**Mini camera quadcopter with ring guards: product brief**

**Who it is for**
- Children from about ten and first-time pilots, flying in living rooms, halls and calm gardens.
- They bump into walls, furniture and people, so the turning blades must be guarded.

**What it must do**
- Send forward video to a phone, and hold its height and place over the floor when the sticks are let go.
- Fly 0.14 h (about 8.4 minutes) on a charge, on a 3.7 V supply, at 20 W.
- Show by the colour of its lights which end is the front.

**Limits**
- Size: at most 210 x 190 x 50 mm, guards included.
- Mass: at most 110 g, ready to fly.
- Air temperature: 5 to 35 °C. No rain.

**Knocks**
- A 3 N push anywhere on a guard's rim must not bring it into a blade.
- It should survive a 1 m fall onto a hard floor, in any attitude.

**Owner's care**
- The battery changes without tools.
- A propeller changes with one small screwdriver.
- The battery charges within 3 h from the USB Micro-B lead in the box (5 V, 500 mA).

**Must work with**
- Our 2.4 GHz handset, and a phone over Wi-Fi.

**Volume**
- 200,000 a year.

**Shop and suppliers**
- As a toy maker we have, in house or close by, die casting, blow and injection moulding, stamping, turning, wire bending, thermoforming, rubber pressing, die cutting, printing, painting, circuit board assembly and final assembly, and we buy in motors, cells, modules and fasteners.

## Design

## What 90 grams and 20 watts ask for

I set a design mass of 90 g, so each rotor lifts 22.5 g in hover. Flight needs 20 W × 0.14 h = 2.8 Wh. A 900 mAh cell holds 3.7 × 0.9 = 3.3 Wh; 750 mAh would hold 2.78 Wh and fall just short.

Two loads size the structure:

- **Hard, flat landing.** The belly hangs 4 mm above the floor and grounds when each foot carries about 20 N. At the arm's root screw, 43 mm from the rotor axis, that is 20 × 0.043 = 0.86 N m.
- **Bump.** The guard must take 3 N on its rim without reaching a blade.

## Four rotors inside 210 x 190

| Choice | Taken | Weighed against it | Why that loses |
|---|---|---|---|
| Drive | 70 mm propeller straight on the motor | Geared 84 mm propeller, the most that two 95 mm rings in 190 mm allow | Induced power falls by 1 − 70/84 = 17%, but gear friction takes some back, and every corner gains gears, a shaft and bearings that a fall can disturb |
| Arms | Fixed, one moulding with the upper shell | Folding | Four hinges and flexing wires, though the open craft already fits |
| Guards | Two separate pairs of rings | Rings moulded with the shell | A broken ring would scrap the shell, and both would share one plastic |
| Battery | Slides in from behind | Door in the belly | The door would take the grounding load and the place of the downward camera |

The rotors stand 109 mm apart across and 90.6 mm along. With 81 mm rings the craft measures 190 x 171.6 mm. Blade tips pass at least 5 mm outside the 28.6 mm wide fuselage, so the body does not block their flow.

## Turning the propellers

Each axis needs about 1.3 mN m at 15,700 rpm in hover and 2 mN m at full power. An 8520 coreless motor is rated at 1.3 and peaks at 2, so hover uses its whole continuous rating. Its own bushes carry the propeller. Full thrust is estimated at 36 g a rotor: 4 × 36 / 90 = 1.6 times the weight.

An acetal spindle is pressed once onto the 1 mm shaft. Two flats drive the propeller, so its screw carries no torque and can be right-handed on all four. At its largest bore the press fit should still hold 3.3 mN m, an estimate to be tested.

The can sits in an 8.45 mm sleeve in the arm, and crush ribs in the pod cover grip its foot. Hover heat is 1.3² × 0.8 Ω = 1.35 W, so two windows in each leg bare the can to the downwash. A fingertip could press through a plain window, 6.6 mm wide, to the hot can, so a 1.4 mm bar down its middle leaves two slots of 2.6 mm, with the can about 2 mm behind them.

## Rings that give, arms that carry the landing

The blade tip runs 4 mm inside the ring. Three spokes a ring are 1.3 mm wide in the downwash and 4.4 mm deep at the collar. Each collar snaps under the pod's rim, and a strut hooks into the arm. Polypropylene suits the hooks and the knocks.

The arm is a channel, open below. A polycarbonate lens closes its inner part, screwed at both ends, and carries the tension when a foot is pushed up. The same lens shows the lights: violet in front, yellow-green behind.

## Pieces and how they are made

At 200,000 a year, moulds suit every plastic piece. They ask for walls of about 1 mm, draft, and openings whose edges lean where the mould's halves meet.

| Piece | Material | Process | What it asks of the shape |
|---|---|---|---|
| Upper shell | Heat-resistant ABS, painted | Injection moulding | 1.5 mm crown, no stiffening ribs to sink |
| Lower shell | ABS | Injection moulding | Slide for the camera hole |
| Battery cage | ABS | Injection moulding | Flat plate, tapered slots |
| Pod covers | Heat-resistant ABS | Injection moulding | Slides for the leg windows |
| Battery tray, lid | ABS | Injection moulding | Open box; flat lid with one upright wall |
| Battery cap, button | ABS, painted | Injection moulding | Cap drawn lengthwise |
| Arm lenses, status window | PC | Injection moulding | Light passes through |
| Guards, propellers | PP | Injection moulding | Parting follows the spokes; blades thick enough to fill |
| Spindles | Acetal | Injection moulding | Pins form both bores |
| Feet | Silicone | Compression moulding | Barb strips from the mould |
| Barometer pad | Foam | Die cutting | Plain outline |
| Flight and charge boards, light strips | FR4 | Etched, placed, reflowed | Flat outlines |

Bought in are the motors, cell, video board and two cameras, connectors, switch, twenty 1.4 mm screws and four 1.2 mm propeller screws.

## Ten amps through a pack that pulls out

Full power draws 4 × 2 A for the motors and about 0.45 A for the rest, 8.5 A in all. The pack therefore meets the flight board through a 10 A blade connector. The cage holds the plug's ears, which keeps the push of the pack off the solder joints.

A blocked motor would draw 4.2 V / 0.8 Ω = 5.25 A. The controller limits each motor to 2.3 A and cuts all four if one stays there for 0.2 s.

Two 0.7 mm motor wires and two 0.5 mm light wires run in each arm, pressed into notched ribs. A coiled lead joins the video board to the flight board, so the belly can lie beside the shell while it is plugged in. The downward camera and a barometer hold place and height.

## Building it upside down

1. Button, window and foam go into the inverted upper shell, then the flight board.
2. Motors, with spindles on, push in from below; light strips and plugs follow.
3. The belly, fitted aside with video board, camera and cage, goes on. Four root screws clamp lens, belly and cage to the arms.
4. Pod covers and feet follow. The craft is turned over for guards and propellers.
5. The finished pack slides in and latches.

A propeller comes off with one screw. A motor is slow to change: its plug lies under the flight board, so its propeller and all pod covers, lenses and the belly come off, thirteen screws in all.

## Check against the brief

| Target | Verdict |
|---|---|
| 210 x 190 x 50 mm | Met: 190 x 171.6 x 40.4 |
| 110 g | Met on paper: 90 g by design; a sum of estimated pieces gives about 96 |
| 3.7 V | Met: one cell |
| 20 W | Missed slightly: (4 × 1.3 + 0.45) A × 3.7 V = 20.9 W. I ask the buyer: may it draw more, if it still flies 0.14 h? |
| 0.14 h | To be tested: 0.9 Ah / 5.65 A = 0.16 h to an empty cell |
| Blades guarded | Provided for with ring guards, as the brief names them; open from above and below, so a blade's blow on a finger is to be tested |
| 3 N on the rim | To be tested: contact estimated from 4 N at the weakest place |
| 1 m fall, any attitude | Missed: on one leg the arm bends |
| 5 to 35 °C | To be tested |
| Tool-free battery | To be tested: a fingertip must lift the latch about 1 mm through its window |
| One-screwdriver propeller | Met: one screw, reached from above |
| Charge in 3 h | To be tested: 0.9 / 0.45 = 2 h plus the tail of the charge |
| Forward video, holding height and place | To be tested |
| Lights, handset, phone | Provided for; to be tested |
| 200,000 a year | To be tested: the plastic pieces are moulded, but cycle times are not known |

Weak spots, some of which must change:

- **Falls.** The arm yields at about 25 N after some 5 mm, so it stores ½ × 25 × 0.005 = 0.06 J. The fall brings 0.09 × 9.81 × 1 = 0.88 J. Stopping it at 25 N takes 0.88 J / 25 N = 35 mm, more than the legs' height, so I ask the buyer: may an arm bend if it can be replaced alone? It would then be screwed on, no longer moulded with the shell. Upside down, the propeller screws strike first, 16.4 − 13.8 = 2.6 mm above the rings; what the shafts and motors bear there has to be worked out before release.
- **Thrust.** At 96 g the reserve is 1.5, and about 1.3 near the end of the charge. It flies gently; a sport craft has 2 or more.
- **Heat.** The motor cans should run some 50 K over the air, 85 °C on the hottest day, which is warm for common ABS, so the upper shell and pod covers are of a heat-resistant grade. The bars in the leg windows take about a fifth of the opening, so the cooling needs a test. How warm the lights run in their closed arms is to be tested.
- **Guards.** The rings shield the blades from the side only; a finger can still reach them from above, and from below between the spokes. Box and leaflet, still to be written, must warn of this, and a test must show that a turning blade does not cut a finger.
- **Current limit.** It depends on firmware still to be written. A blocked motor would take 4.2 V × 5.25 A = 22 W, so each also needs a hardware cut-out. This is missed: its trip current and delay must let a motor start and still save a blocked one, and have to be worked out.
- **Battery tray.** Its 0.9 mm walls are thin to fill, so the gate is in the middle of its floor; on a side, the stub would rub in the tunnel.

The model that follows has neither the cut-outs nor arms that can be replaced alone. The blade test, the cut-outs and the sums for a fall upside down hold up its release; the arms and the power wait for the buyer's answers.

design.py (build123d, millimetres) builds the pieces and their assembly, and ends with product, the parts list, where each made piece names the folder of its shop programs. Its other words: bodies: what moves as one, the first standing still; joins: how the copies of a body hold; joints: a tree, each at 0 in the pose drawn; after: joints that move first; holds_by: the pair that keeps a setting, or hand, or load; stops: copies that meet at the end of a range; cables: drawn only; order: each copy with the way it comes from, and how far; show: about six seconds of the product at work; comes_out: pulls right out; limbs: a latch, tab or flap that bends as part of its piece; yearly: how many are made in a year; spec: the ratings, loads, sizes and flows of such a product; drives: what moves each axis; balances: it walks, flies, swims or balances; tolerances: datums, sizes and fits that matter, by piece. Part 1 of 2:

FILE: design.py
"""Mini camera quadcopter with ring guards. The nose points to -y; the craft's left is +x."""
import copy
import functools
import math
from bisect import bisect
from itertools import accumulate

from build123d import *


# Layout. Heights count from the seam between the shells; an arm's u runs outward from its rotor axis, v across it.
SEAM = 24  # above the floor; in a hard, flat landing the belly grounds at 20 N a foot, before the arms yield at 25
ROTOR_X, ROTOR_Y, ARM_ANGLE = 54.5, 45.3, 30
ROTORS = {"front left": (1, -1, 48), "front right": (-1, -1, 128), "rear right": (-1, 1, 52), "rear left": (1, 1, 128)}  # side, end, blade angle
WALL, LENS_WALL, RIB, DRAFT, RIB_DRAFT, PLAY, LEAD_IN = 1.0, 1.2, 1.0, 1.5, 0.6, 0.1, 0.3
CROWN_WALL = 1.5  # the painted crown is stiff without ribs, which would sink it
SHUT_OFF = 3  # the lean of an opening's edges, where the mould's halves shut on each other
CORNER_R, ROOT_R = 0.5, 0.3  # inside corners between walls, and at a rib's root where a neighbour lies close

# Screws: 1.4 tapping screws in cored bosses
SCREW_D, HEAD_D, HEAD_H, SHORT_SCREW, POD_SCREW, ROOT_SCREW = 1.4, 2.7, 1.16, 4, 5, 6
BOSS_D, PILOT_D, CLEAR_D, WELL_D, TIP_ROOM, SPIGOT = 3.0, 1.1, 1.6, 3.0, 0.55, 0.8
POD_HEAD_Z, ROOT_HEAD_Z = -2.1, -3  # where the heads of the arm screws bear

# Fuselage rows: y, half width, crown, belly
NOSE_Y, TAIL_Y, CROWN_N, BELLY_N = -46.2, 31.5, 2.6, 3.6
HALF_WIDTH, CROWN, BELLY = 14.3, 10, 20
FUSELAGE = [(-47, 4, 2.7, 9.4), (-44, 8, 4.9, 12.6), (-41, 10.6, 6.5, 15), (-37, 12.8, 8, 17.3), (-33, 14, 8.9, 18.8), (-29, HALF_WIDTH, 9.4, 19.5),
            (-18, HALF_WIDTH, 9.9, BELLY), (0, HALF_WIDTH, CROWN, BELLY), (20, HALF_WIDTH, CROWN, BELLY), (33, HALF_WIDTH, 9.9, BELLY)]
CAP = [(TAIL_Y, 14.1, 9.7, 19.8), (36, 14, 9.4, 19.3), (39, 13.7, 8.9, 18.5), (41, 12.8, 8, 17.4), (43, 10.9, 6.3, 15.3), (44, 8.8, 4.5, 13.2), (44.3, 7.2, 3.2, 11.7)]
CAP_ROOM = [(31, 13.1, 8.7, 18.8), (36, 12.9, 8.3, 18.2), (39, 12.5, 7.8, 17.4), (41, 11.4, 6.7, 16), (42.5, 9.8, 5.3, 14.3), (43.3, 8, 3.8, 12.5)]
CAP_HOLE_D, CAP_HOLES = 1.0, [(-8, 40), (8, 40)]  # the charge lamps shine through these
TONGUE_W = 6  # locates the tail in the cage; it is as short as a spigot, so that the stub of the gate under it has 0.5 of room over the pack
BUTTON_Y, BUTTON_D, BUTTON_PROUD = 12.3, 7.6, 0.3
BUTTON_SEAT, BUTTON_PLAY, FLANGE_D, KEY_D, STROKE = 8.1, 0.4, 9.4, 1.2, 0.25  # it rests on the switch, with play under its seat
FLANGE_Z = BUTTON_SEAT - BUTTON_PLAY - RIB
WINDOW_Y, WINDOW_L, WINDOW_W = 23.5, 8, 1.2
WINDOW_Z = CROWN - CROWN_WALL - 0.15  # top of its flange

# Arm rows: u, half width, height, fullness
ARM_H, POD_H = 5.7, 4.7
ARM = [(-54, 7.2, ARM_H, 1.8), (-43, 5.5, ARM_H, 1.8), (-34, 5.2, ARM_H, 1.8), (-25, 5.1, 5.3, 1.9), (-16, 5.1, 4.8, 2.3), (-10, 6, 4.6, 2.8), (-5, 7.9, POD_H, 3.2),
       (-2, 8.4, POD_H, 3.4), (1, 7.8, POD_H, 3.4), (4, 6.3, 4.5, 3.2), (6, 4.8, 4.1, 3), (8, 2.9, 3.3, 2.6), (9.3, 1.4, 2.2, 2.4), (9.7, 0.6, 1.2, 2.2)]
ARM_ROOM = [(-55, 5, 4, 2.4), (-47, 3.9, 4, 2.4), (-41, 3.1, 4.1, 2.4), (-34, 2.8, 4.1, 2.4), (-25, 3.2, 3.9, 2.3), (-16, 4.1, 3.7, 2.3), (-10, 4.9, 3.6, 2.8), (-5, 6.8, 3.7, 3.2),
            (-2, 7.4, 3.7, 3.4), (1, 6.7, 3.7, 3.4), (4, 5.1, 3.5, 3.2), (6, 3.5, 3, 3), (7.8, 1.6, 2.2, 2.6)]
CREST = [(-52, 0.4, 6.8), (-43, 0.4, 6.3), (-34, 0.5, 6.3), (-25, 0.8, 5.9), (-19, 1.3, 5.4), (-14, 2.1, 5), (-10, 3.2, 4.9), (-6.5, 4, 4.9), (-3, 4.2, 4.9)]  # u, half width, height
CREST_FLANK = (1.6, 2.2)  # its flanks run out and down into the arm
ROOT_BLEND = 1  # between each arm and the fuselage
LIT_U, LIT_EDGE = -25, [(-33, 4.4), (-44, 4.8), (-56, 6.9)]  # the lens shows beside the arm from here to the fuselage
DISC = [(6, 5.7), (7.1, 1.5)]  # raised cap over the motor: radius, height
VENT_L, VENT_W, VENT_SLOTS, VENT_HOLES = 2.6, 1.4, [(-8.8, 0), (-8.2, 2.9), (-8.2, -2.9)], [(-6.6, 4.8), (-6.6, -4.8)]
ROOT_U, LUG_W, POD_SCREWS = -43, 4.8, [(-13.5, 0), (-20.5, 0)]
EYE_U, EYE_D, EYE_T = POD_SCREWS[-1][0], 5.2, 1.1  # the lens is tied to the inner pod screw, and carries the tension of the arm's underside
COMBS, MOTOR_LANE, LIGHT_LANE, WIRE_Z = (-24.3, -41), -2.05, 2, 1.1  # cross ribs whose notches pinch each pair of wires
FOOT_H, STEM_D, STEM_L = 2, 2.6, 1.4
LEG = [(6.8, -2.6), (6.4, -17.5), (3.2, FOOT_H - SEAM)]  # radius, height
LEG_WINDOW, WINDOW_BAR, WINDOW_V = (1, -10.8, 6.6, 11), 1.4, 3.2  # bares each side of the motor to the downwash: u, height, width, length; the bar that keeps fingertips off the can; and how far in it is cut
MOTOR_RIBS = (0, 135, -135)

# Drive: 8520 coreless motor with a 1 mm shaft
MOTOR_D, MOTOR_L, MOTOR_Z, SHAFT_D, SHAFT_OUT, MOTOR_BOSS_D, MOTOR_GRIP, SEAT_L = 8.5, 20, 4.7, 1.0, 5.6, 2.6, 0.05, 2.8
SPINDLE_D, SPINDLE_FLATS, SPINDLE_Z, SHOULDER_Z, SPINDLE_TOP, BORE_D = 2.9, 2.4, 5.8, 10.7, 13.8, 0.95  # stays on the shaft, and takes the propeller's screw
BORE_LIMIT, SEAT_LIMIT = 0.03, 0.045  # plus or minus, on the spindle's bore and the motor's seat, which must grip at their largest
HUB_D, HUB_Z, HUB_TOP, HUB_PLAY = 4.2, 10.9, 15.4, 0.06
HUB_SCREW_D, HUB_SCREW, HUB_HEAD_D, HUB_HEAD_H = 1.2, 4, 2.3, 1.0
# Blade rows: radius, leading edge (across, height), trailing edge (across, height), camber, thickness
BLADE = [(0, 2.9, 12.3, -2.9, 12.3, 0.2, 2.2), (2.5, 3.3, 13, -3.3, 11.7, 0.3, 2), (5, 3.6, 13.3, -4.8, 11, 0.4, 1.6), (9.6, 3.7, 13.5, -7.9, 10.1, 0.5, 1.2),
         (11, 3.7, 13.5, -8.5, 10, 0.5, 1.15), (13, 3.8, 13.5, -8.2, 10.2, 0.5, 1.1), (18, 3.9, 13.5, -7.2, 10.9, 0.45, 1), (27, 4.1, 13.5, -5.6, 11.9, 0.4, 1),
         (36, 4.2, 13.5, -3.9, 12.5, 0.3, 1)]
BLADE_EDGE = 0.2  # the land at the trailing edge
# A section's control points, from its round nose to its tail: share of the chord, of the camber and of the thickness
# It stays 0.7 thick to within 1 of its trailing edge, so that the mould fills
FOIL = [(0, 0, 0), (0.01, 0.05, 1.1), (0.2, 1.6, 1), (0.8, 1.3, 1.05), (0.92, 0.3, 1), (1, 0, 0)]
BLADE_TIP, TIP_CORNERS = [(28, 4.4), (33.9, 4.4), (35.2, -4.3), (28, -5.8)], (1.9, 2.4)  # along the blade, toward its leading edge

# Guard
RING_D, RING_W, RING_Z, RING_TOP = 81, 1.5, 10, 13.8
SPOKE_W, SPOKE_H, SPOKE_TIP_H, SPOKE_ANGLES, SPOKE_KNEE = 1.3, 4.4, 2, (-60, 0, 60), 23
COLLAR_W, COLLAR_Z, COLLAR_TOP, COLLAR_END, COLLAR_GAP = 1.5, -1.6, 3, -3.5, 0.15
LEDGE_W, LEDGE_T = 1.4, 1.1  # the pod cover's ledge, on which the collar sits
BARB, BARB_L, BARB_LAND, SNAP_PLAY = 0.6, 3, 0.7, 0.1  # three barbs under the pod's rim: at both ends of the collar and in its nose
POD_HALF, POD_NOSE, BARB_U = max(row[1] for row in ARM), ARM[-1][0], COLLAR_END + BARB_L / 2
STRUT_U, STRUT_L, STRUT_W, STRUT_TOP, RIDGE = -35.5, 3.4, 4.4, 8.9, (1.4, 0.4)
STRUT_SEAT, STRUT_CATCH, SLIT_TOP, PEG_TIP = 5.3, 3.8, 7.8, 2.2
PEG_W, HOOK_T, SLIT, HEEL_T, HOOK, PEG_PLAY = 1.6, 0.8, 1.0, 0.9, 0.5, 0.05  # a springy hook, and a stiff heel that keeps it under its ledge
PEG_L = HOOK_T + SLIT + HEEL_T
BRIDGE_END, BRIDGE_WAIST, BRIDGE_EDGE, BRIDGE_FLOOR = (7.4, 6.2), 3.7, 1.1, 1.1
SPOKE_RUN, SPOKE_RISE = (RING_D - RING_W) / 2 - SPOKE_KNEE, RING_Z - COLLAR_Z
SPOKE_R = (SPOKE_RUN ** 2 + SPOKE_RISE ** 2) / (2 * SPOKE_RISE)

# Boards
BOARD_W, BOARD_T, BOARD_Z, BOARD_FRONT, BOARD_REAR, BOARD_CORNER = 22, 1.0, 3.2, -34, 29, 2
BOARD_TOP = BOARD_Z + BOARD_T
BOARD_SCREWS = [(8, 7.5), (-8, 7.5), (6.6, -29.5), (-6.6, -29.5)]
PROP_X, PROP_Y = 10.2, 20.5  # short ribs behind the arm roots, which back the board's edges at its sockets
SOCKET_X, MOTOR_SOCKET_Y, LIGHT_SOCKET_Y, VIDEO_SOCKET_Y = 7.6, 17.3, 23.6, -30.7
SOCKET_PITCH, SOCKET_BACK, SOCKET_FRONT, SOCKET_H = 1.2, -2, 2.5, 1.55  # Molex Pico-EZmate 78171
SWITCH_H, BAROMETER, FOAM, FOAM_CORNER, ANTENNA = 2.5, (7.2, -1), (5, 5, 4), 0.8, (-8.6, -23)
STRIP_U, STRIP_L, STRIP_W, STRIP_T, STRIP_PINS, STRIP_PIN_D, STRIP_PADS = -33.3, 13.4, 5, 0.8, (-5.4, 5.4), 1.2, [(2.6, 1), (2.6, -1)]
VIDEO_Y, VIDEO_W, VIDEO_L, VIDEO_T, VIDEO_Z, VIDEO_SCREWS = -9.5, 17, 28, 0.8, -15.2, [(6, 2), (-6, -21)]
RIBBON_X, LEAD_X = -1.5, 4.5  # the video board's two sockets
FLOW_Y, FLOW_D, CAMERA_Z, CAMERA_W, CAMERA_D, CAMERA_SHOULDER, CAMERA_BACK = -16.5, 3.6, -5.1, 8, 5, -44.9, -39.6
COIL_X, COIL_Y, COIL_Z, COIL_R, COIL_PITCH, COIL_TURNS = 1.8, -33.5, -9.5, 4, 2.4, 2.25  # the slack of the video lead
BELLY_VENTS = (0, -5, 5, 2.4, 1.2, 10)  # x, y, count, pitch, width, length

# Battery pack and its tunnel
CELL_W, CELL_L, CELL_H, CELL_Y = 20, 51.5, 9, -16.5  # 902050 pouch with its protection board
PACK_W, PACK_FRONT, PACK_REAR, PACK_FLOOR, PACK_TOP, PACK_WALL, PACK_PLAY = 22.6, -24, 36.5, -12.9, -1.3, 0.9, 0.25
TRAY_TOP, END_PLAY, PACK_NOSE, PACK_R = PACK_TOP - WALL, 0.4, 2, CORNER_R + PACK_WALL  # the nose's corners are bevelled, and lead the pack in
PLUG_W, PLUG_T, CONTACT_Z, CONTACT_PITCH, CONTACT_L, JACK_H, JACK_L, JACK_NOSE = 8, 3.5, -4.7, 2.5, 4, 5, 5.1, 6.4
EAR_X, EAR_Y, EAR_T, FLOAT = 5.7, -26.1, 1.2, 0.4  # the plug's ears, which the cage holds; the blades' play up and down in the socket
FRAMES, TABBED, TAB_X = (29, 10, -10, -21), 3, 12.2  # ribs at the tunnel's sides; the first three carry tabs
GUIDE_X, GUIDE_Z, RAIL_X, RAIL_T, RAMP = PACK_W / 2 + PACK_PLAY, -3.8, 9, 0.7, (3, 1.4)  # side guides on the cage; rails on the floor, with a ramp at the mouth
CAGE_W, CAGE_SCREWS = 25.8, [(9.5, -26), (-9.5, -26)]
LATCH_TIP, LATCH_CATCH, LATCH_W, LATCH_T, LATCH_TIP_T, LATCH_Z, LATCH_LIFT = 5, 16.5, 9.6, 2.3, 1.2, -18.6, 5
CHARGER_W, CHARGER_T, CHARGER_Z, CHARGER_FRONT, CHARGER_REAR, CHARGER_CORNER = 24.6, 0.8, -0.1, 32.7, 43.1, 4.4  # charge board in the cap
CHARGER_PADS, CHARGER_PAD_D, LEAD_SLOT = [(9.3, 34), (7.5, 34), (5.7, 34)], 0.6, (4.8, 10.4)  # plus, minus, thermistor; their way through lid and shelf
USB_W, USB_H, USB_L, USB_OUT = 7.4, 2.5, 5.5, 1.2  # USB Micro-B receptacle
FLARE_W, FLARE_H, FLARE_L = 8.04, 3, 0.5  # its flared mouth, which passes through the cap's port and ends flush with it
USB_Z = CHARGER_Z + CHARGER_T + USB_H / 2
MOTOR_WIRE, LIGHT_WIRE = 0.7, 0.5

ALONG = Plane((0, 0, 0), x_dir=(0, 1, 0), z_dir=(0, 0, 1))  # lofts that run along the fuselage
UP, DOWN = (Align.CENTER, Align.CENTER, Align.MIN), (Align.CENTER, Align.CENTER, Align.MAX)


def slope(degrees):
    return math.tan(math.radians(degrees))


def corner(side, end):
    """The place of an arm: origin on the rotor axis, x outward."""
    return Location((side * ROTOR_X, end * ROTOR_Y, 0), (0, 0, end * (90 - side * (90 - ARM_ANGLE))))


CORNERS = [corner(side, end) for side, end, _ in ROTORS.values()]


def even(rows, count):
    """Rows at even steps, on curves that pass through the given ones and never overshoot them."""
    steps = [math.hypot(b[0] - a[0], max(abs(v - u) for u, v in zip(a[1:], b[1:]))) for a, b in zip(rows, rows[1:])]
    rates = [[(v - u) / h for u, v in zip(a, b)] for a, b, h in zip(rows, rows[1:], steps)]
    slopes = [rates[0], *([2 * p * q / (p + q) if p * q > 0 else 0 for p, q in zip(a, b)] for a, b in zip(rates, rates[1:])), rates[-1]]
    out = []
    for i in range(count):
        s, k = i * sum(steps) / (count - 1), 0
        while k < len(steps) - 1 and s > steps[k]:
            s, k = s - steps[k], k + 1
        t, h = s / steps[k], steps[k]
        out.append([(1 + 2 * t) * (1 - t) ** 2 * a + t * (1 - t) ** 2 * h * p + t * t * (3 - 2 * t) * b + t * t * (t - 1) * h * q
                    for a, b, p, q in zip(rows[k], rows[k + 1], slopes[k], slopes[k + 1])])
    return out


def inset(rows, wall, columns):
    """The rows of a surface that lies one wall further in."""
    near = [(rows[max(k - 1, 0)], rows[min(k + 1, len(rows) - 1)]) for k in range(len(rows))]
    return [[v - wall * math.hypot(1, (b[i] - a[i]) / (b[0] - a[0])) * (i in columns) for i, v in enumerate(row)] for row, (a, b) in zip(rows, near)]


def arch(x, half, high, n, base=0, draft=DRAFT):
    """Half a superellipse across x, whose flanks lean in by the draft. n: 2 is an ellipse, 4 is full."""
    lean, turns = slope(draft) * abs(high), [k * math.pi / 400 for k in range(401)]
    rise = [abs(math.sin(t)) ** (2 / n) if 0 < k < 400 else 0 for k, t in enumerate(turns)]
    fine = [Vector(x, (half - lean * r) * math.copysign(abs(math.cos(t)) ** (2 / n), math.cos(t)), base + high * r) for t, r in zip(turns, rise)]
    run = [0, *accumulate((b - a).length for a, b in zip(fine, fine[1:]))]
    spots = [(bisect(run, s := run[-1] * k / 12) - 1, s) for k in range(1, 12)]
    points = [fine[0], *(fine[i] + (fine[i + 1] - fine[i]) * ((s - run[i]) / (run[i + 1] - run[i])) for i, s in spots), fine[-1]]
    ways = [Vector(0, -lean, way * high).normalized() * (run[-1] / 12) for way in (1, -1)]
    return Edge.make_spline(points, ways, parameters=list(range(13)), scale=False)


def oval(upper, lower):
    """One smooth line round two arches, from crown to crown."""
    points = [upper @ (k / 12) for k in range(6, 12)] + [lower @ (k / 12) for k in range(12, 0, -1)] + [upper @ (k / 12) for k in range(7)]
    return Edge.make_spline(points, [(upper % 0.5) * (upper.length / 12)] * 2, parameters=list(range(25)), scale=False)


def trim(solid, point, outward):
    """Cuts off what lies beyond a plane."""
    return solid.split(Plane(point, z_dir=outward), Keep.BOTTOM)


def dome(rows, side, wall, count, at=Plane.XY):
    """A smooth half body above (1) or below (-1) the seam, through rows (x, half width, height, fullness). A room reaches a little past the seam."""
    past = 0.3
    wires = [Wire([arch(x, half, side * (high + past), n, -side * past, 2 * DRAFT if high < 8 else DRAFT), Edge.make_line((x, -half, -side * past), (x, half, -side * past))])
             for x, half, high, n in even(inset(rows, wall, (1, 2)), count)]
    solid = Solid.make_loft([at * w for w in wires])
    return solid if wall or rows is ARM_ROOM else trim(solid, (0, 0, 0), (0, 0, -side))


@functools.cache
def fuselage(side, wall=0.0):
    """The upper or lower half of the fuselage, or the room in it. The lower half is open at the tail."""
    rows = [(y, half, crown - wall * (CROWN_WALL / WALL - 1), CROWN_N) if side > 0 else (y, half, belly, BELLY_N) for y, half, crown, belly in FUSELAGE]
    solid = trim(dome(rows, side, wall, 26, ALONG), (0, NOSE_Y + wall, 0), (0, -1, side * slope(1)))
    return solid if side < 0 and wall else trim(solid, (0, TAIL_Y - wall, 0), (0, 1, side * slope(1)))


@functools.cache
def cap_body(room=False, wall=0.0):
    """The battery cap's outer body, or the room in it."""
    rows = even(inset(CAP_ROOM if room else CAP, wall, (1, 2, 3)), 14)
    sections = [[arch(y, half, crown, CROWN_N), arch(y, half, -belly, BELLY_N)] for y, half, crown, belly in rows]
    return Solid.make_loft([ALONG * Wire([oval(*arches)] if room else arches) for arches in sections])


@functools.cache
def arm_room(wall=0.0):
    return dome(ARM_ROOM, 1, wall, 32)


@functools.cache
def underside(wall=0.0):
    """The lower half of an arm, which the lens and the pod cover share, or the room in it."""
    return dome([row for row in ARM if not wall or row[0] <= 8], -1, wall, 36)


def peg(d, free, root, draft=1.0):
    """A round post or pin, d across at its free end and thicker toward its root."""
    return Solid.make_cone(d / 2, d / 2 + abs(root - free) * slope(draft), abs(root - free), Plane((0, 0, free), z_dir=(0, 0, root - free)))


def block(x0, x1, y0, y1, free, root, draft=RIB_DRAFT):
    """A rib or pad with these sizes at its free end, and thicker toward its root."""
    (x0, x1), (y0, y1) = sorted((x0, x1)), sorted((y0, y1))
    return Solid.make_loft([Wire.make_polygon([(x0 - e, y0 - e, z), (x1 + e, y0 - e, z), (x1 + e, y1 + e, z), (x0 - e, y1 + e, z)])
                            for z, e in ((free, 0), (root, abs(root - free) * slope(draft)))], ruled=True)


def pilot(mouth, floor, d=PILOT_D, lead=0.15, taper=LEAD_IN):
    """A cored hole with a lead-in at its mouth."""
    with BuildPart() as hole:
        with BuildSketch(Plane.XZ):
            Polygon((0, mouth), (d / 2 + lead, mouth), (d / 2, mouth + math.copysign(taper, floor - mouth)), (d / 2, floor), (0, floor), align=None)
        revolve(axis=Axis.Z)
    return hole.part


def inside_corners(part, where):
    """The edges at which two faces meet in a sharp inside corner. where: picks them by their middle point."""
    normals, probe = {}, 0.02
    for face in part.faces():
        for edge in face.edges():
            if where(edge @ 0.5):
                normals.setdefault(edge, []).append(face.normal_at(edge @ 0.5))
    return [edge for edge, pair in normals.items() if pair[0].get_angle(pair[-1]) > 30 and part.is_inside(edge @ 0.5 + (pair[0] - pair[-1]).normalized() * probe)]


def vents(slots, holes=()):
    """Vents inboard of a motor."""
    with BuildSketch() as sketch:
        with Locations(*slots):
            SlotOverall(VENT_L, VENT_W)
        for hole in holes:
            with Locations(hole):
                Circle(VENT_W / 2)
    return sketch.sketch


def crest():
    """The raised spine of an arm: a narrow ridge at the root, which spreads to a flat at the pod."""
    out, down = CREST_FLANK
    return Solid.make_loft([Wire.make_polygon([(u, half + out, z - down), (u, half, z), (u, -half, z), (u, -half - out, z - down)]) for u, half, z in even(CREST, 18)])


def comb(u, hand):
    """A rib across an arm, with a notch into which each pair of wires is pressed. hand: 1 or -1; the motor's notch lies toward the craft's waist, like its socket."""
    with BuildPart() as rib:
        add(block(u - RIB / 2, u + RIB / 2, -STRIP_W, STRIP_W, LEAD_IN, ARM_H))
        for v, d in ((hand * MOTOR_LANE, MOTOR_WIRE), (hand * LIGHT_LANE, LIGHT_WIRE)):
            add(block(u - 1, u + 1, v - d, v + d, WIRE_Z + d / 2 + PLAY, 0, 2), mode=Mode.SUBTRACT)
        add(arm_room(-WALL / 2), mode=Mode.INTERSECT)
    return rib.part


def arm_skin():
    with BuildPart() as arm:
        add(dome(ARM, 1, 0, 36))
        add(crest())
        with BuildSketch(Plane.XZ) as disc:
            Polygon((0, DISC[0][1]), (0, DISC[-1][1]), *DISC[::-1], align=None)
            fillet(disc.vertices().group_by(Axis.Y)[-1].sort_by(Axis.X)[-1], 0.4)
        revolve(axis=Axis.Z)
        with BuildSketch(Plane.XY.offset(-1)):  # rebates that let the lens show
            with BuildLine():
                edge = ThreePointArc(*LIT_EDGE)
                Polyline(edge @ 1, (LIT_EDGE[-1][0], 10), (LIT_U, 10), (LIT_U, LIT_EDGE[0][1]), edge @ 0)
            make_face()
            mirror(about=Plane.XZ)
        extrude(amount=ARM_H + 2, dir=(0, 0, 1), mode=Mode.SUBTRACT)
    return arm.part


def strut_slot():
    """The slot in an arm for the hook and heel of the guard's strut"""
    with BuildPart() as slot:
        with BuildSketch(Plane.XY.offset(PEG_TIP - LEAD_IN)):
            with Locations((STRUT_U - PEG_L / 2, 0)):
                RectangleRounded(PEG_L + 2 * PEG_PLAY, PEG_W + 0.5, 0.3)
        extrude(amount=STRUT_SEAT + PLAY - PEG_TIP + LEAD_IN, taper=-RIB_DRAFT)
    return slot.part


def make_upper_shell():
    with BuildPart() as fittings:  # inside each arm
        with Locations((ROOT_U, 0)):
            add(peg(BOSS_D, 0, ARM_H - 0.7))
        add(block(ROOT_U, STRIP_U + STRIP_PINS[0], -RIB / 2 - 0.2, RIB / 2 + 0.2, 0.05, ARM_H - 0.8))  # keels
        add(block(STRIP_U + STRIP_PINS[1], POD_SCREWS[0][0], -RIB / 2, RIB / 2, 0, POD_H - 0.4))
        with Locations(*POD_SCREWS):
            add(peg(BOSS_D, -SPIGOT, POD_H - 0.6))
        with Locations(*[(STRIP_U + s, 0) for s in STRIP_PINS]):  # the light strip's posts and pins
            add(peg(STRIP_PIN_D + 1, 0, ARM_H - 1.1))
            add(peg(STRIP_PIN_D - 0.05, -STRIP_T, 0))
        add(block(STRUT_U - STRUT_L, STRUT_U + 2, -STRUT_W / 2, STRUT_W / 2, STRUT_CATCH, ARM_H - 1.3))  # ledge for the strut's hook
        add(peg(MOTOR_D + 2 * RIB + 0.1, 0, MOTOR_Z, 2.5))  # motor sleeve
    with BuildPart() as openings:
        extrude(vents(VENT_SLOTS, VENT_HOLES), amount=POD_H + 1, dir=(0, 0, 1))
        add(pilot(0, MOTOR_Z, MOTOR_D - MOTOR_GRIP, 0.15, MOTOR_Z - SEAT_L))  # seat of the 8520 can
        Cylinder(SPINDLE_D / 2 + 0.2, DISC[0][1] + 1, align=UP)
        with Locations((ROOT_U, 0)):
            add(pilot(0, ROOT_HEAD_Z + ROOT_SCREW + TIP_ROOM))
        with Locations(*POD_SCREWS):
            add(pilot(-SPIGOT, POD_HEAD_Z + POD_SCREW + TIP_ROOM))
        add(block(STRUT_U - STRUT_L - 2 * PLAY, STRUT_U + PLAY, -STRUT_W / 2 - PLAY, STRUT_W / 2 + PLAY, STRUT_SEAT, ARM_H + 2, 20))  # seat of the guard's strut
        add(strut_slot())
    with BuildPart() as shell:
        add(fuselage(1))
        with Locations(*CORNERS):
            add(arm_skin())
        fillet([edge for edge in shell.edges(Select.NEW) if edge.center().Z > PLAY], ROOT_BLEND)
        add(fuselage(1, WALL), mode=Mode.SUBTRACT)
        with Locations(*CORNERS):
            add(arm_room(), mode=Mode.SUBTRACT)
            add(fittings.part)
            add(openings.part, mode=Mode.SUBTRACT)
        add([corner(side, end) * comb(u, side * end) for side, end, _ in ROTORS.values() for u in COMBS])
        with BuildPart(mode=Mode.PRIVATE) as posts:  # for the flight board and the button
            with Locations(*BOARD_SCREWS):
                add(peg(BOSS_D, BOARD_TOP, CROWN))
            for side, end, _ in ROTORS.values():
                add(block(side * PROP_X, side * HALF_WIDTH, end * PROP_Y - RIB / 2, end * PROP_Y + RIB / 2, BOARD_TOP, CROWN))
            with Locations((0, BUTTON_Y)):
                add(peg(FLANGE_D + 0.6, BUTTON_SEAT, CROWN))
            with Locations((0, BUTTON_Y - FLANGE_D / 2 - 0.2)):
                add(peg(KEY_D, FLANGE_Z - 0.4, CROWN))
            add(fuselage(1, WALL / 2), mode=Mode.INTERSECT)
        add(posts.part)
        add(block(-TONGUE_W / 2, TONGUE_W / 2, TAIL_Y - WALL, TAIL_Y, -SPIGOT, 0, 0))
        with Locations(*BOARD_SCREWS):
            add(pilot(BOARD_TOP, BOARD_Z + SHORT_SCREW + TIP_ROOM), mode=Mode.SUBTRACT)
        with Locations((0, BUTTON_Y)):
            add(pilot(BUTTON_SEAT, CROWN + 1, BUTTON_D + 0.3), mode=Mode.SUBTRACT)
        with BuildSketch(Plane.XY.offset(CROWN - 2)):
            with Locations((0, WINDOW_Y)):
                SlotOverall(WINDOW_L + 2 * PLAY, WINDOW_W + 2 * PLAY, rotation=90)
        extrude(amount=3, mode=Mode.SUBTRACT)
    return copy.deepcopy(shell.part)  # each arm with faces of its own


def lugs(z, inner):
    """Four lugs that reach from x = inner into the arm roots, where the root screws clamp them."""
    with BuildPart() as plates:
        with BuildSketch(Plane.XY.offset(z)):
            with Locations(*[place * Pos(ROOT_U - LUG_W, 0) for place in CORNERS]):
                SlotCenterToCenter(2 * LUG_W, LUG_W)
            Rectangle(2 * inner, 2 * ROTOR_Y, mode=Mode.SUBTRACT)
            with Locations(*[place * Pos(ROOT_U, 0) for place in CORNERS]):
                Circle(CLEAR_D / 2, mode=Mode.SUBTRACT)
        extrude(amount=WALL)
    return plates.part


def lug_notches():
    """Notches in the lower shell's rim, through which the cage's lugs pass."""
    return [place * block(ROOT_U - 1.5 * LUG_W, ROOT_U + LUG_W, -LUG_W / 2 - 2 * PLAY, LUG_W / 2 + 2 * PLAY, -WALL, 1, 3) for place in CORNERS]


def make_lower_shell():
    ledge, mouth = PACK_FLOOR - 0.05, TAIL_Y - 0.5
    with BuildPart() as ribs:
        for side in (1, -1):
            rail = block(side * RAIL_X, side * (RAIL_X + RAIL_T), PACK_FRONT + 1, mouth, ledge, -BELLY)  # the pack slides on it
            add(trim(rail, (0, mouth - RAMP[0], ledge), (0, RAMP[1], RAMP[0])))
            for y in FRAMES:  # they carry the cage, and stand a little behind its guides
                add(block(side * (GUIDE_X + PLAY), side * HALF_WIDTH, y - RIB / 2, y + RIB / 2, -WALL, -BELLY))
        for x, y in CAGE_SCREWS:
            with Locations((x, y)):
                add(peg(BOSS_D, -WALL, -BELLY, RIB_DRAFT))
            add(block(x, math.copysign(HALF_WIDTH, x), y - RIB / 2, y + RIB / 2, -WALL - 1, -BELLY))
            add(block(x - RIB / 2, x + RIB / 2, y + 1, y - 3, PACK_FLOOR + 6, -BELLY))
        with Locations(*VIDEO_SCREWS):
            add(peg(BOSS_D, VIDEO_Z, -BELLY))
        add(block(-HALF_WIDTH, HALF_WIDTH, CAMERA_BACK - 2, CAMERA_BACK - 2 + RIB, CAMERA_Z, -BELLY))  # the camera's cradle
        add(block(-CAMERA_W / 2 + 0.04, CAMERA_W / 2 - 0.04, CAMERA_BACK - 3, CAMERA_BACK, CAMERA_Z - CAMERA_W / 2, 0), mode=Mode.SUBTRACT)  # its cheeks pinch the camera
        add(fuselage(-1, WALL / 2), mode=Mode.INTERSECT)
    with BuildPart() as shell:
        add(fuselage(-1))
        add(fuselage(-1, WALL), mode=Mode.SUBTRACT)
        add(ribs.part)
        for side in (1, -1):  # tabs that locate the cage and the upper shell
            for y in FRAMES[:TABBED]:
                add(block(side * TAB_X, side * (HALF_WIDTH - WALL - 0.2), y - RIB / 2 + 0.1, y + RIB / 2 - 0.1, 1.2, -WALL, 2.5))
                add(block(side * (TAB_X + 0.2), side * (HALF_WIDTH - WALL / 2), y - RIB / 2 + 0.1, y + RIB / 2 - 0.1, 0, -WALL, 0))
        add(lug_notches(), mode=Mode.SUBTRACT)
        add(lugs(-2 * WALL, HALF_WIDTH - WALL / 2))
        with Locations(*CAGE_SCREWS):
            add(pilot(-WALL, -SHORT_SCREW - TIP_ROOM), mode=Mode.SUBTRACT)
        with Locations(*VIDEO_SCREWS):
            add(pilot(VIDEO_Z, VIDEO_Z + VIDEO_T - SHORT_SCREW - TIP_ROOM), mode=Mode.SUBTRACT)
        with BuildSketch(Plane.XY.offset(-BELLY - 1)):  # latch window, cooling slots and the flow camera's eye
            with Locations((0, (LATCH_TIP + LATCH_CATCH) / 2)):
                RectangleRounded(LATCH_W + 1.6, LATCH_CATCH - LATCH_TIP + 6 * PLAY, 0.3)
            x, y, count, pitch, width, length = BELLY_VENTS
            with Locations((x, y)), GridLocations(pitch, 0, count, 1):
                SlotOverall(length - 2, width, rotation=90)
            with Locations((0, FLOW_Y)):
                Circle(FLOW_D / 2 + 0.5)
        extrude(amount=3, mode=Mode.SUBTRACT)
        with BuildSketch(Plane.XZ.offset(-CAMERA_SHOULDER - 0.3)):
            with Locations((0, CAMERA_Z)):
                Circle(CAMERA_D / 2 + PLAY)
        extrude(amount=3, mode=Mode.SUBTRACT)
    return shell.part


def ear_slots():
    """Tapered slots in the cage. They guide the battery plug's ears in, and hold them at the height of its blades."""
    return [block(side * PLUG_W / 2, side * (EAR_X + PLAY), EAR_Y - EAR_T / 2 - 0.05, EAR_Y + EAR_T / 2 + 0.05, CONTACT_Z - JACK_H / 2, 1, SHUT_OFF) for side in (1, -1)]


def make_battery_cage():  # roof of the tunnel; it ties the four arm roots together and keeps the wires off the pack
    half, nose = CAGE_W / 2, CAMERA_BACK - 3
    with BuildPart() as cage:
        with BuildSketch(Plane.XY.offset(-WALL)) as plan:
            right = [(half, TAIL_Y - 0.2), (half, -30), (10.5, -37.5), (5.5, nose)]
            Polygon(*right[::-1], *[(-x, y) for x, y in right], align=None)
            fillet(plan.vertices(), 0.5)
            with Locations(*[(side * half, y) for side in (1, -1) for y in FRAMES[:TABBED]]):
                Rectangle(2 * (half - TAB_X + 2 * PLAY), RIB + 2 * PLAY, mode=Mode.SUBTRACT)
            bar = PACK_FRONT - PLUG_T - 2 * PLAY  # backs the battery plug, between its opening and the video lead's
            for front, back in ((CAMERA_BACK + 1.6, bar - 3), (bar, PACK_FRONT + CONTACT_L + 0.2)):
                with Locations((0, (front + back) / 2)):
                    RectangleRounded(PLUG_W + 1, back - front, 0.5, mode=Mode.SUBTRACT)
            with GridLocations(0, 14, 1, 2):
                RectangleRounded(2 * RAIL_X - 2.4, 11, 2, mode=Mode.SUBTRACT)
            with Locations((0, TAIL_Y)):
                Rectangle(TONGUE_W + 4 * PLAY, 2 * WALL + 4 * PLAY, mode=Mode.SUBTRACT)
            with Locations(*CAGE_SCREWS):
                Circle(CLEAR_D / 2, mode=Mode.SUBTRACT)
        extrude(amount=WALL)
        add(lugs(-WALL, half - 1))
        add(block(-3, 3, CAMERA_BACK + 0.05, CAMERA_BACK + 0.05 + RIB, CAMERA_Z, -WALL))  # keeps the camera forward
        for side in (1, -1):
            for back, front in zip(FRAMES, FRAMES[1:]):  # the pack's side guides
                add(block(side * GUIDE_X, side * (GUIDE_X + RIB), front + RIB / 2 + 2 * PLAY, back - RIB / 2 - 2 * PLAY, GUIDE_Z, -WALL))
            reach = EAR_T / 2 + RIB + 2 * PLAY  # posts that take the push and pull on the battery plug
            add(block(side * (PLUG_W / 2 + 0.6), side * (EAR_X + RIB + 3 * PLAY), EAR_Y - reach, EAR_Y + reach, CONTACT_Z - JACK_H / 2, -WALL))
        roots = [edge for edge in inside_corners(cage.part, lambda p: abs(p.Z + WALL) < PLAY and abs(p.X) > PLUG_W / 2 + RIB) if edge.length > 2 * RIB]  # of guides and posts
        fillet([edge for edge in roots if abs(edge.center().X) > GUIDE_X + RIB / 2], ROOT_R)  # along the plate's edge
        fillet([edge for edge in roots if abs(edge.center().X) < GUIDE_X + RIB / 2], CORNER_R)
        add(ear_slots(), mode=Mode.SUBTRACT)
    return cage.part


def screw_well(top, head):
    """The tube round a sunken screw head, and the room for the screw."""
    with BuildPart() as tube:
        add(peg(WELL_D + 2 * RIB + 0.1, top, -ARM_H))
    with BuildPart() as room:
        add(peg(WELL_D, head, -ARM_H - 1))
        Cylinder(CLEAR_D / 2, 2 * ARM_H)
    return tube.part, room.part


def lens_ends(solid, wall=0.0, open_root=False):
    """Trims an arm's underside to the length of the lens."""
    solid = trim(solid, (LIT_U - 2 * PLAY - wall, 0, 0), (1, 0, -slope(1)))
    a = math.radians(ARM_ANGLE)
    return trim(solid, ((HALF_WIDTH + 2 * PLAY - open_root - ROTOR_X) / math.cos(a), 0, 0), (-math.cos(a), math.sin(a), -slope(1)))


def make_lens_a():
    tube, room = screw_well(-2 * WALL, ROOT_HEAD_Z)
    with BuildPart() as inside:
        with Locations((ROOT_U, 0)):
            add(tube)
        for s in STRIP_PINS:  # keep the light strip on its pins
            add(block(STRIP_U + s - LENS_WALL / 2, STRIP_U + s + LENS_WALL / 2, -STRIP_W, STRIP_W, -STRIP_T - 2 * PLAY, -ARM_H))
        add(underside(WALL / 2), mode=Mode.INTERSECT)
    with BuildPart() as lens:
        add(lens_ends(underside()))
        add(lens_ends(underside(LENS_WALL), LENS_WALL, True), mode=Mode.SUBTRACT)
        add(inside.part)
        with BuildSketch():  # the eye, which sits on the spigot of the inner pod screw
            with Locations((EYE_U, 0)):
                Rectangle(EYE_U - LIT_U + WALL / 2, EYE_D, align=(Align.MAX, Align.CENTER))
                Circle(EYE_D / 2)
                Circle((BOSS_D + PLAY) / 2, mode=Mode.SUBTRACT)
        extrude(amount=-EYE_T)
        with Locations((ROOT_U, 0)):
            add(room, mode=Mode.SUBTRACT)
    return lens.part


def make_lens_b():
    with BuildPart() as lens:
        add(make_lens_a().mirror(Plane.XZ))
    return lens.part


def cover_end(solid, wall=0.0):
    return trim(solid, (LIT_U + wall, 0, 0), (-1, 0, -slope(1)))


def leg_body(wall=0.0):
    """The cup round the motor, which runs down into the leg, or the room in it."""
    (r0, top), (r1, knee), (r2, sole) = LEG
    with BuildPart() as leg:
        with BuildSketch(Plane.XZ) as half:
            top, floor = 1 if wall else top, sole + STEM_L * wall
            Polygon((0, top), (0, floor), (r2 - 0.6 * wall, floor), (r1 - wall, knee), (r0 - wall, top), align=None)
            fillet(half.vertices().group_by(Axis.Y)[1], 10 - wall)
        revolve(axis=Axis.Z)
    return leg.part


def pod_outline(gap, z):
    """Points round the outer half of a pod, one gap away from it."""
    side = [Vector(u, half) for u, half, _, _ in even(ARM, 36) if u > COLLAR_END - 4.5]
    line = side + [Vector(p.X, -p.Y) for p in side[::-1]]
    return [p + Vector(a.Y - b.Y, b.X - a.X).normalized() * gap + Vector(0, 0, z) for a, p, b in zip(line, line[1:], line[2:])]


def pod_plate(gap, z, thickness):
    """A plate under z with the pod's outline, as long as the guard's collar."""
    points = pod_outline(gap, z)
    plan = Face(Wire([Edge.make_spline(points), Edge.make_line(points[-1], points[0])]))
    return trim(Solid.extrude(plan, (0, 0, -thickness)), (COLLAR_END, 0, 0), (-1, 0, 0))


def cover_notches():
    """Notches in the pod cover's rim, for the lens's eye and the guard's barbs."""
    half, reach = EYE_D / 2 + 2 * PLAY, BARB_L / 2 + SNAP_PLAY
    return [block(LIT_U - 1, EYE_U + half, -half, half, -EYE_T, 1, 3),
            block(POD_NOSE - BARB - SNAP_PLAY, POD_NOSE + 3, -BARB_L, BARB_L, COLLAR_Z, 1, 3),
            *(block(BARB_U - reach, BARB_U + reach, side * (LEG[0][0] + 0.1), side * (POD_HALF + 3), COLLAR_Z, 1, 3) for side in (1, -1))]


def leg_window(side, depth):
    """What one of the leg's two windows takes away."""
    u, z, width, length = LEG_WINDOW
    slot = (width - WINDOW_BAR) / 2  # one on each side of the bar
    with BuildPart() as window:
        with BuildSketch(Plane.XZ.offset(-side * WINDOW_V)):
            with Locations((u, z)), GridLocations(slot + WINDOW_BAR, 0, 2, 1):
                SlotOverall(length, slot, rotation=90)
        extrude(amount=depth, dir=(0, side, 0))
    return window.part


def make_pod_cover():
    tube, room = screw_well(0, POD_HEAD_Z)
    seat = MOTOR_Z - MOTOR_L
    with BuildPart() as wells:
        with Locations(*POD_SCREWS):
            add(tube)
        add(underside(WALL / 2), mode=Mode.INTERSECT)
    with BuildPart() as ribs:  # three crush ribs grip the motor's foot and bear under it
        with Locations(*[Rot(0, 0, a) for a in MOTOR_RIBS]):
            add(block(MOTOR_D / 2 - 1, MOTOR_D, -RIB / 2, RIB / 2, seat + 7, LEG[-1][1]))
        add(pilot(seat + 7, seat, MOTOR_D - 2 * MOTOR_GRIP, 0.4, 4.2), mode=Mode.SUBTRACT)
        add(leg_body(WALL / 2), mode=Mode.INTERSECT)
    with BuildPart() as cover:
        add(cover_end(underside()))
        add(leg_body())
        add(pod_plate(COLLAR_GAP / 2, 0, -COLLAR_Z))  # the rim stands upright inside the guard's collar
        add(pod_plate(LEDGE_W, COLLAR_Z, LEDGE_T))
        add(cover_end(underside(WALL), WALL), mode=Mode.SUBTRACT)
        add(leg_body(WALL), mode=Mode.SUBTRACT)
        add([leg_window(side, MOTOR_D) for side in (1, -1)], mode=Mode.SUBTRACT)
        add(wells.part)
        add(ribs.part)
        with Locations(*POD_SCREWS):
            add(room, mode=Mode.SUBTRACT)
            add(pilot(0, -SPIGOT, BOSS_D + 2 * PLAY, 0.1), mode=Mode.SUBTRACT)
        # Only the middle vent goes right through; the air from the other four runs down the motor and out of the windows
        extrude(vents(VENT_SLOTS[:1]), amount=POD_H + 0.2, dir=(0, 0, -1), mode=Mode.SUBTRACT)
        add(cover_notches(), mode=Mode.SUBTRACT)
        add(pilot(LEG[-1][1], LEG[-1][1] + STEM_L + 0.5, STEM_D), mode=Mode.SUBTRACT)
    return cover.part


def make_foot():
    with BuildPart() as foot:
        with BuildSketch(Plane.XZ) as half:
            r, stem, neck = LEG[-1][0], STEM_D / 2, FOOT_H + STEM_L
            Polygon((0, 0), (r - 0.6, 0), (r, FOOT_H), (stem, FOOT_H), (stem, neck), (stem + 0.4, neck), (stem + 0.4, neck + 0.5), (stem - LEAD_IN, neck + 1.6), (0, neck + 1.6), align=None)
            fillet(half.vertices().group_by(Axis.Y)[0].sort_by(Axis.X)[-1], 1)
        revolve(axis=Axis.Z)
    return foot.part


def collar_section(inner, outer, z):
    a, b = pod_outline(COLLAR_GAP + inner, z), pod_outline(COLLAR_GAP + outer, z)
    return Face(Wire([Edge.make_spline(a), Edge.make_line(a[-1], b[-1]), Edge.make_spline(b[::-1]), Edge.make_line(b[0], a[0])]))


def spoke_section(turn, high):
    """A section of a spoke, so many degrees up its bend."""
    half = SPOKE_W / 2
    right = [(half - 0.25, 0), (half, 0.25), (half, 1.2), (half - 0.1, high - 0.25), (half - 0.35, high)]
    face = Face(Wire.make_polygon([(SPOKE_KNEE, v, COLLAR_Z + z) for v, z in right + [(-v, z) for v, z in right[::-1]]]))
    return face.rotate(Axis((SPOKE_KNEE, 0, COLLAR_Z + SPOKE_R), (0, -1, 0)), turn)


def barb(edge):
    """The section of a barb that hooks under the pod's rim at this edge. Its foot is the lead-in."""
    return [(edge - BARB, -SNAP_PLAY), (edge - BARB, -BARB_LAND), (edge + COLLAR_GAP, COLLAR_Z), (edge + COLLAR_W / 2, COLLAR_Z), (edge + COLLAR_W / 2, -SNAP_PLAY)]


def guard_strut():
    """The strut from the ring to the arm. Its hook and heel fill the arm's slot, so that the hook must bend to go in or out."""
    inner, hook, heel, catch = RING_D / 2 - RING_W, STRUT_U - HOOK_T, STRUT_U - HOOK_T - SLIT, STRUT_CATCH - PEG_PLAY
    with BuildPart() as strut:
        for width, rise in ((STRUT_W, 0), RIDGE):
            with BuildSketch(Plane.XZ) as side:
                Polygon((STRUT_U, STRUT_SEAT), (STRUT_U, STRUT_TOP + rise), (STRUT_U - 2, RING_Z + rise), (-inner - 0.3, RING_Z + 1.6 + rise), (-inner - 0.9, RING_Z + 0.3),
                        (STRUT_U - STRUT_L, STRUT_SEAT), align=None)
                fillet(side.vertices().group_by(Axis.X)[-1].sort_by(Axis.Y)[-1], 1.4)
            extrude(amount=width / 2, both=True)
        add(block(-RING_D / 2, 0, -STRUT_W / 2 + 0.15, STRUT_W / 2 - 0.15, STRUT_SEAT, RING_TOP, 1), mode=Mode.INTERSECT)
        with BuildSketch(Plane.XZ):  # the hook lets go at a pull of about 10 N
            Polygon((STRUT_U, STRUT_SEAT), (STRUT_U - PEG_L, STRUT_SEAT), (STRUT_U - PEG_L, PEG_TIP + 0.6), (STRUT_U - PEG_L + LEAD_IN, PEG_TIP), (STRUT_U - 0.2, PEG_TIP),
                    (STRUT_U + HOOK, catch - 0.5), (STRUT_U + HOOK, catch - 0.3), (STRUT_U, catch), align=None)
        extrude(amount=PEG_W / 2, both=True)
        add(block(heel + 0.02, hook - 0.02, -STRUT_W, STRUT_W, SLIT_TOP, PEG_TIP - 1), mode=Mode.SUBTRACT)
    return strut.part


def guard_ring():
    """One ring with its spokes, the collar that snaps on the pod and the strut that plugs into the arm."""
    outer, inner = RING_D / 2, RING_D / 2 - RING_W
    with BuildPart() as spoke:
        loft([spoke_section(turn, SPOKE_TIP_H + (SPOKE_H - SPOKE_TIP_H) * math.cos(math.radians(turn)) ** 2) for turn in range(0, 86, 5)])
        extrude(spoke_section(0, SPOKE_H), amount=SPOKE_KNEE - MOTOR_D / 2, dir=(-1, 0, 0))
        Cylinder(inner + 1, 2 * (RING_Z + 2), mode=Mode.INTERSECT)
    with BuildPart() as collar:
        loft([collar_section(e, COLLAR_W - e, z) for e, z in ((0, COLLAR_Z), (0, 0), (0.06, COLLAR_TOP - 0.3), (0.3, COLLAR_TOP))], ruled=True)
        split(bisect_by=Plane.YZ.offset(COLLAR_END))
        with BuildSketch(Plane.YZ.offset(BARB_U)):
            Polygon(*barb(POD_HALF), align=None)
            mirror(about=Plane.YZ)
        extrude(amount=BARB_L / 2, both=True)
        with BuildSketch(Plane.XZ):
            Polygon(*barb(POD_NOSE), align=None)
        extrude(amount=BARB_L / 2 + BARB, both=True)
    with BuildPart() as ring:
        with Locations(*[Rot(0, 0, a) for a in SPOKE_ANGLES]):
            add(spoke.part)
        extrude(Face(Wire.make_polygon(pod_outline(COLLAR_W / 2, COLLAR_Z - 1))), amount=SPOKE_H + 2, dir=(0, 0, 1), mode=Mode.SUBTRACT)
        add(collar.part)
        with BuildSketch(Plane.XZ) as rim:
            Polygon((inner, RING_Z), (outer, RING_Z), (outer, RING_Z + 1.2), (outer - 0.06, RING_TOP), (inner + 0.06, RING_TOP), (inner, RING_Z + 1.2), align=None)
            fillet(rim.vertices().group_by(Axis.Y)[-1], 0.4)
            chamfer(rim.vertices().group_by(Axis.Y)[0], 0.2)
        revolve(axis=Axis.Z)
        add(guard_strut())
    return ring.part

def make_guard():
    (x, y), waist = BRIDGE_END, BRIDGE_WAIST
    with BuildPart() as bridge:
        with BuildSketch(Plane.XY.offset(RING_Z + 0.3)) as plan:
            Polygon((x, y), (-x, y), (-waist, 0), (-x, -y), (x, -y), (waist, 0), align=None)
            fillet(plan.vertices().group_by(Axis.Y)[1], 2)
        extrude(amount=RING_TOP - RING_Z - 0.8)
        with BuildSketch(Plane.XY.offset(RING_Z + 0.3 + BRIDGE_FLOOR)) as hollow:
            x, waist = x - BRIDGE_EDGE * 1.15, waist - BRIDGE_EDGE * 1.15
            Polygon((x, y), (-x, y), (-waist, 0), (-x, -y), (x, -y), (waist, 0), align=None)
            fillet(hollow.vertices().group_by(Axis.Y)[1], 2 + BRIDGE_EDGE)
        extrude(amount=RING_TOP, mode=Mode.SUBTRACT)
        with BuildSketch(Plane.YZ):  # ridge across the floor
            with Locations((0, RING_Z + 0.3 + BRIDGE_FLOOR)):
                Circle(0.5)
        extrude(amount=waist + BRIDGE_EDGE / 2 + 0.2, both=True)
        with Locations((0, ROTOR_Y), (0, -ROTOR_Y)):
            Cylinder(RING_D / 2 - RING_W / 2, 3 * RING_TOP, mode=Mode.SUBTRACT)
    with BuildPart() as guard:
        add(bridge.part)
        with Locations(*[Pos(-ROTOR_X, 0) * corner(1, end) for end in (1, -1)]):
            add(guard_ring())
    return copy.deepcopy(guard.part)


def blade_rows():
    """Sections of both blades, from tip to tip."""
    return even([(-r, -tb, tz, -lb, lz, camber, thick) for r, lb, lz, tb, tz, camber, thick in BLADE[:0:-1]] + BLADE, 61)


def blade_curve(row, face):
    """The back (1), the camber line (0) or the face (-1) of a section. Across the hub the aerofoil turns round."""
    r, b0, z0, b1, z1, camber, thick = row
    turned, points = (1 - math.tanh(r / 2)) / 2, []
    for ahead, (s, c, t) in zip(FOIL, FOIL[::-1]):
        along, arc, swell = (p + (q - p) * turned for p, q in zip(ahead, (1 - s, c, t)))
        points.append((r, b0 + (b1 - b0) * along, z0 + (z1 - z0) * along + camber * arc + face * (BLADE_EDGE + (thick - BLADE_EDGE) * swell) / 2))
    return Edge.make_bezier(*points)


def spindle_section(play=0.0):
    """The spindle's two flats, which drive the propeller."""
    with BuildSketch() as section:
        Circle((SPINDLE_D + play) / 2)
        Rectangle(2 * SPINDLE_D, SPINDLE_FLATS + play, mode=Mode.INTERSECT)
    return section.sketch


def make_propeller_ccw():
    sections = []
    for row in blade_rows():
        back, face = blade_curve(row, 1), blade_curve(row, -1)
        sections.append(Face(Wire([back, Edge.make_line(back @ 1, face @ 1), face, Edge.make_line(face @ 0, back @ 0)])))
    with BuildPart() as prop:
        loft(sections)
        with BuildSketch() as tips:
            Polygon(*BLADE_TIP[::-1], align=None)
            for point, radius in zip(BLADE_TIP[1:], TIP_CORNERS):
                fillet(tips.vertices().sort_by_distance((*point, 0))[0], radius)
            add(tips.sketch.rotate(Axis.Z, 180))
            Rectangle(2 * BLADE_TIP[0][0] + 1, 2 * BLADE_TIP[0][0])
        extrude(amount=HUB_TOP, mode=Mode.INTERSECT)
        with BuildSketch(Plane.XZ) as hub:
            Polygon((0, HUB_Z), (HUB_D / 2 - 0.05, HUB_Z), (HUB_D / 2, BLADE[0][2]), (HUB_D / 2 - 0.1, HUB_TOP), (0, HUB_TOP), align=None)
            fillet(hub.vertices().group_by(Axis.Y)[-1].sort_by(Axis.X)[-1], 0.4)
        revolve(axis=Axis.Z)
        extrude(Pos(0, 0, SPINDLE_TOP) * spindle_section(HUB_PLAY), amount=-SPINDLE_TOP, mode=Mode.SUBTRACT)
        Cylinder(HUB_SCREW_D / 2 + PLAY, HUB_TOP, align=UP, mode=Mode.SUBTRACT)
    return prop.part


def make_propeller_cw():
    with BuildPart() as prop:
        add(make_propeller_ccw().mirror(Plane.XZ))
    return prop.part


def make_spindle():
    with BuildPart() as spindle:
        with BuildSketch(Plane.XZ) as half:
            r = SPINDLE_D / 2
            Polygon((0, SPINDLE_Z), (r - 0.06, SPINDLE_Z), (r, SHOULDER_Z), (r, SPINDLE_TOP), (0, SPINDLE_TOP), align=None)
            chamfer(half.vertices().group_by(Axis.Y)[-1].sort_by(Axis.X)[-1], LEAD_IN)
        revolve(axis=Axis.Z)
        with BuildSketch(Plane.XY.offset(SHOULDER_Z)):
            Circle(SPINDLE_D)
            Rectangle(2 * SPINDLE_D, SPINDLE_FLATS, mode=Mode.SUBTRACT)
        extrude(amount=SPINDLE_TOP, mode=Mode.SUBTRACT)
        add(pilot(SPINDLE_Z, MOTOR_Z + SHAFT_OUT, BORE_D), mode=Mode.SUBTRACT)  # a motor pinion's fit on the 1 mm shaft, pressed on once, down to the bore's floor
        add(pilot(SPINDLE_TOP, HUB_TOP - HUB_SCREW - TIP_ROOM, 0.8 * HUB_SCREW_D), mode=Mode.SUBTRACT)
    return spindle.part


def make_button():
    top = CROWN + BUTTON_PROUD
    with BuildPart() as button:
        with BuildSketch(Plane.XZ):
            r = BUTTON_D / 2
            Polygon((0, BOARD_TOP + SWITCH_H), (0.9, BOARD_TOP + SWITCH_H), (1, top - 1.2), (r - 1.1, top - 1.2), (r - 1, FLANGE_Z), (FLANGE_D / 2, FLANGE_Z),
                    (FLANGE_D / 2, FLANGE_Z + RIB), (r, FLANGE_Z + RIB), (r - 0.03, top - BUTTON_PROUD), (r - 0.7, top), (0, top), align=None)
        revolve(axis=Axis.Z)
        with Locations((0, -FLANGE_D / 2 - 0.2, FLANGE_Z)):
            Cylinder(KEY_D / 2 + 0.15, RIB, align=UP, mode=Mode.SUBTRACT)
        with BuildSketch(Plane.XY.offset(top)):  # the moulded power symbol
            SlotArc(Edge.make_circle(2.1, start_angle=45, end_angle=315), 0.6, rotation=90)
            with Locations((0, 1)):
                SlotOverall(2.8, 0.6, rotation=90)
        extrude(amount=-0.3, mode=Mode.SUBTRACT)
    return button.part


def make_status_window():
    with BuildPart() as window:
        with BuildSketch(Plane.XY.offset(WINDOW_Z)):
            SlotOverall(WINDOW_L, WINDOW_W, rotation=90)
        extrude(amount=CROWN - WINDOW_Z, taper=1)
        with BuildSketch(Plane.XY.offset(WINDOW_Z)):  # flange and the legs that stand on the board
            RectangleRounded(WINDOW_W + 1.6, WINDOW_L + 1.6, 0.8)
        extrude(amount=-WALL)
        with GridLocations(0, WINDOW_L - 0.6, 1, 2):
            add(peg(1.3, BOARD_TOP, WINDOW_Z - WALL))
    return window.part


def pack_plan(inset=0.0):
    """The pack's outline, with its bevelled nose."""
    x, front, bevel = PACK_W / 2 - inset, PACK_FRONT + inset, PACK_NOSE - inset * (1 - slope(22.5))
    right = [(x - bevel, front), (x, front + bevel), (x, PACK_REAR - inset)]
    return right + [(-a, b) for a, b in right[::-1]]


def tray_body(wall=0.0):
    floor = PACK_FLOOR + wall
    return Solid.make_loft([Wire.make_polygon([(x, y, z) for x, y in pack_plan(wall + (TRAY_TOP - z) * slope(0.8))]) for z in (floor, TRAY_TOP)], ruled=True)


def socket_notch():
    return block(-JACK_NOSE / 2 - 0.05, JACK_NOSE / 2 + 0.05, PACK_FRONT - 1, PACK_FRONT + PACK_WALL + 0.2, TRAY_TOP - JACK_H, TRAY_TOP + 1, SHUT_OFF)


def make_battery_tray():
    floor, back = PACK_FLOOR + PACK_WALL, PACK_FRONT + JACK_L
    with BuildPart() as tray:
        add(tray_body())
        fillet(tray.edges().filter_by(lambda edge: edge.center().Z < TRAY_TOP - PLAY), PACK_R)
        add(tray_body(PACK_WALL), mode=Mode.SUBTRACT)
        for side in (1, -1):  # shelf and back stops of the socket
            add(block(side * (PLUG_W / 2 - RIB), side * PLUG_W / 2, PACK_FRONT + 0.6, back + 0.5, TRAY_TOP - JACK_H, floor))
            add(block(side * 2.3, side * (PACK_W / 2 - 0.6), back + 0.05, back + 0.05 + RIB, TRAY_TOP - 1.5, floor))
        fillet(inside_corners(tray.part, lambda p: p.Z < TRAY_TOP - JACK_H - PLAY or abs(p.X) > PLUG_W), CORNER_R)  # all but the socket's seat
        add(socket_notch(), mode=Mode.SUBTRACT)
    return tray.part


def make_battery_lid():
    with BuildPart() as end_wall:  # closes the cap's mouth, and backs the charge board
        add(block(-PACK_W / 2 + 0.5, PACK_W / 2 - 0.5, CHARGER_FRONT - PLAY - PACK_WALL, CHARGER_FRONT - PLAY, CAP_ROOM[0][2], PACK_TOP, 0.55))
        add(cap_body(True, 2 * PLAY), mode=Mode.INTERSECT)
    with BuildPart() as lid:
        with BuildSketch(Plane.XY.offset(TRAY_TOP)) as plan:
            Polygon(*pack_plan(), align=None)
            fillet(plan.vertices(), PACK_R)
        extrude(amount=PACK_TOP - TRAY_TOP)
        chamfer(lid.edges().group_by(Axis.Z)[-1], LEAD_IN)
        with BuildSketch(Plane.XY.offset(TRAY_TOP)) as lip:  # locates it in the tray
            Polygon(*pack_plan(PACK_WALL + PLAY / 2), align=None)
            fillet(lip.vertices(), CORNER_R)
            Polygon(*pack_plan(PACK_WALL + PLAY / 2 + RIB), align=None, mode=Mode.SUBTRACT)
            with Locations((0, PACK_FRONT)):
                Rectangle(PLUG_W + 0.4, JACK_L, mode=Mode.SUBTRACT)
        extrude(amount=-0.25)
        add(end_wall.part)
        add(block(LEAD_SLOT[0], PACK_W, CHARGER_FRONT + 0.1, PACK_REAR + 1, TRAY_TOP - 1, PACK_TOP, 0), mode=Mode.SUBTRACT)
    return lid.part


def latch_plan(end):
    """The latch from its tip to y = end; it widens toward the cap."""
    w = LATCH_W / 2 + (end - LATCH_TIP) * slope(0.7)
    return [(-LATCH_W / 2, LATCH_TIP), (LATCH_W / 2, LATCH_TIP), (w, end), (-w, end)]
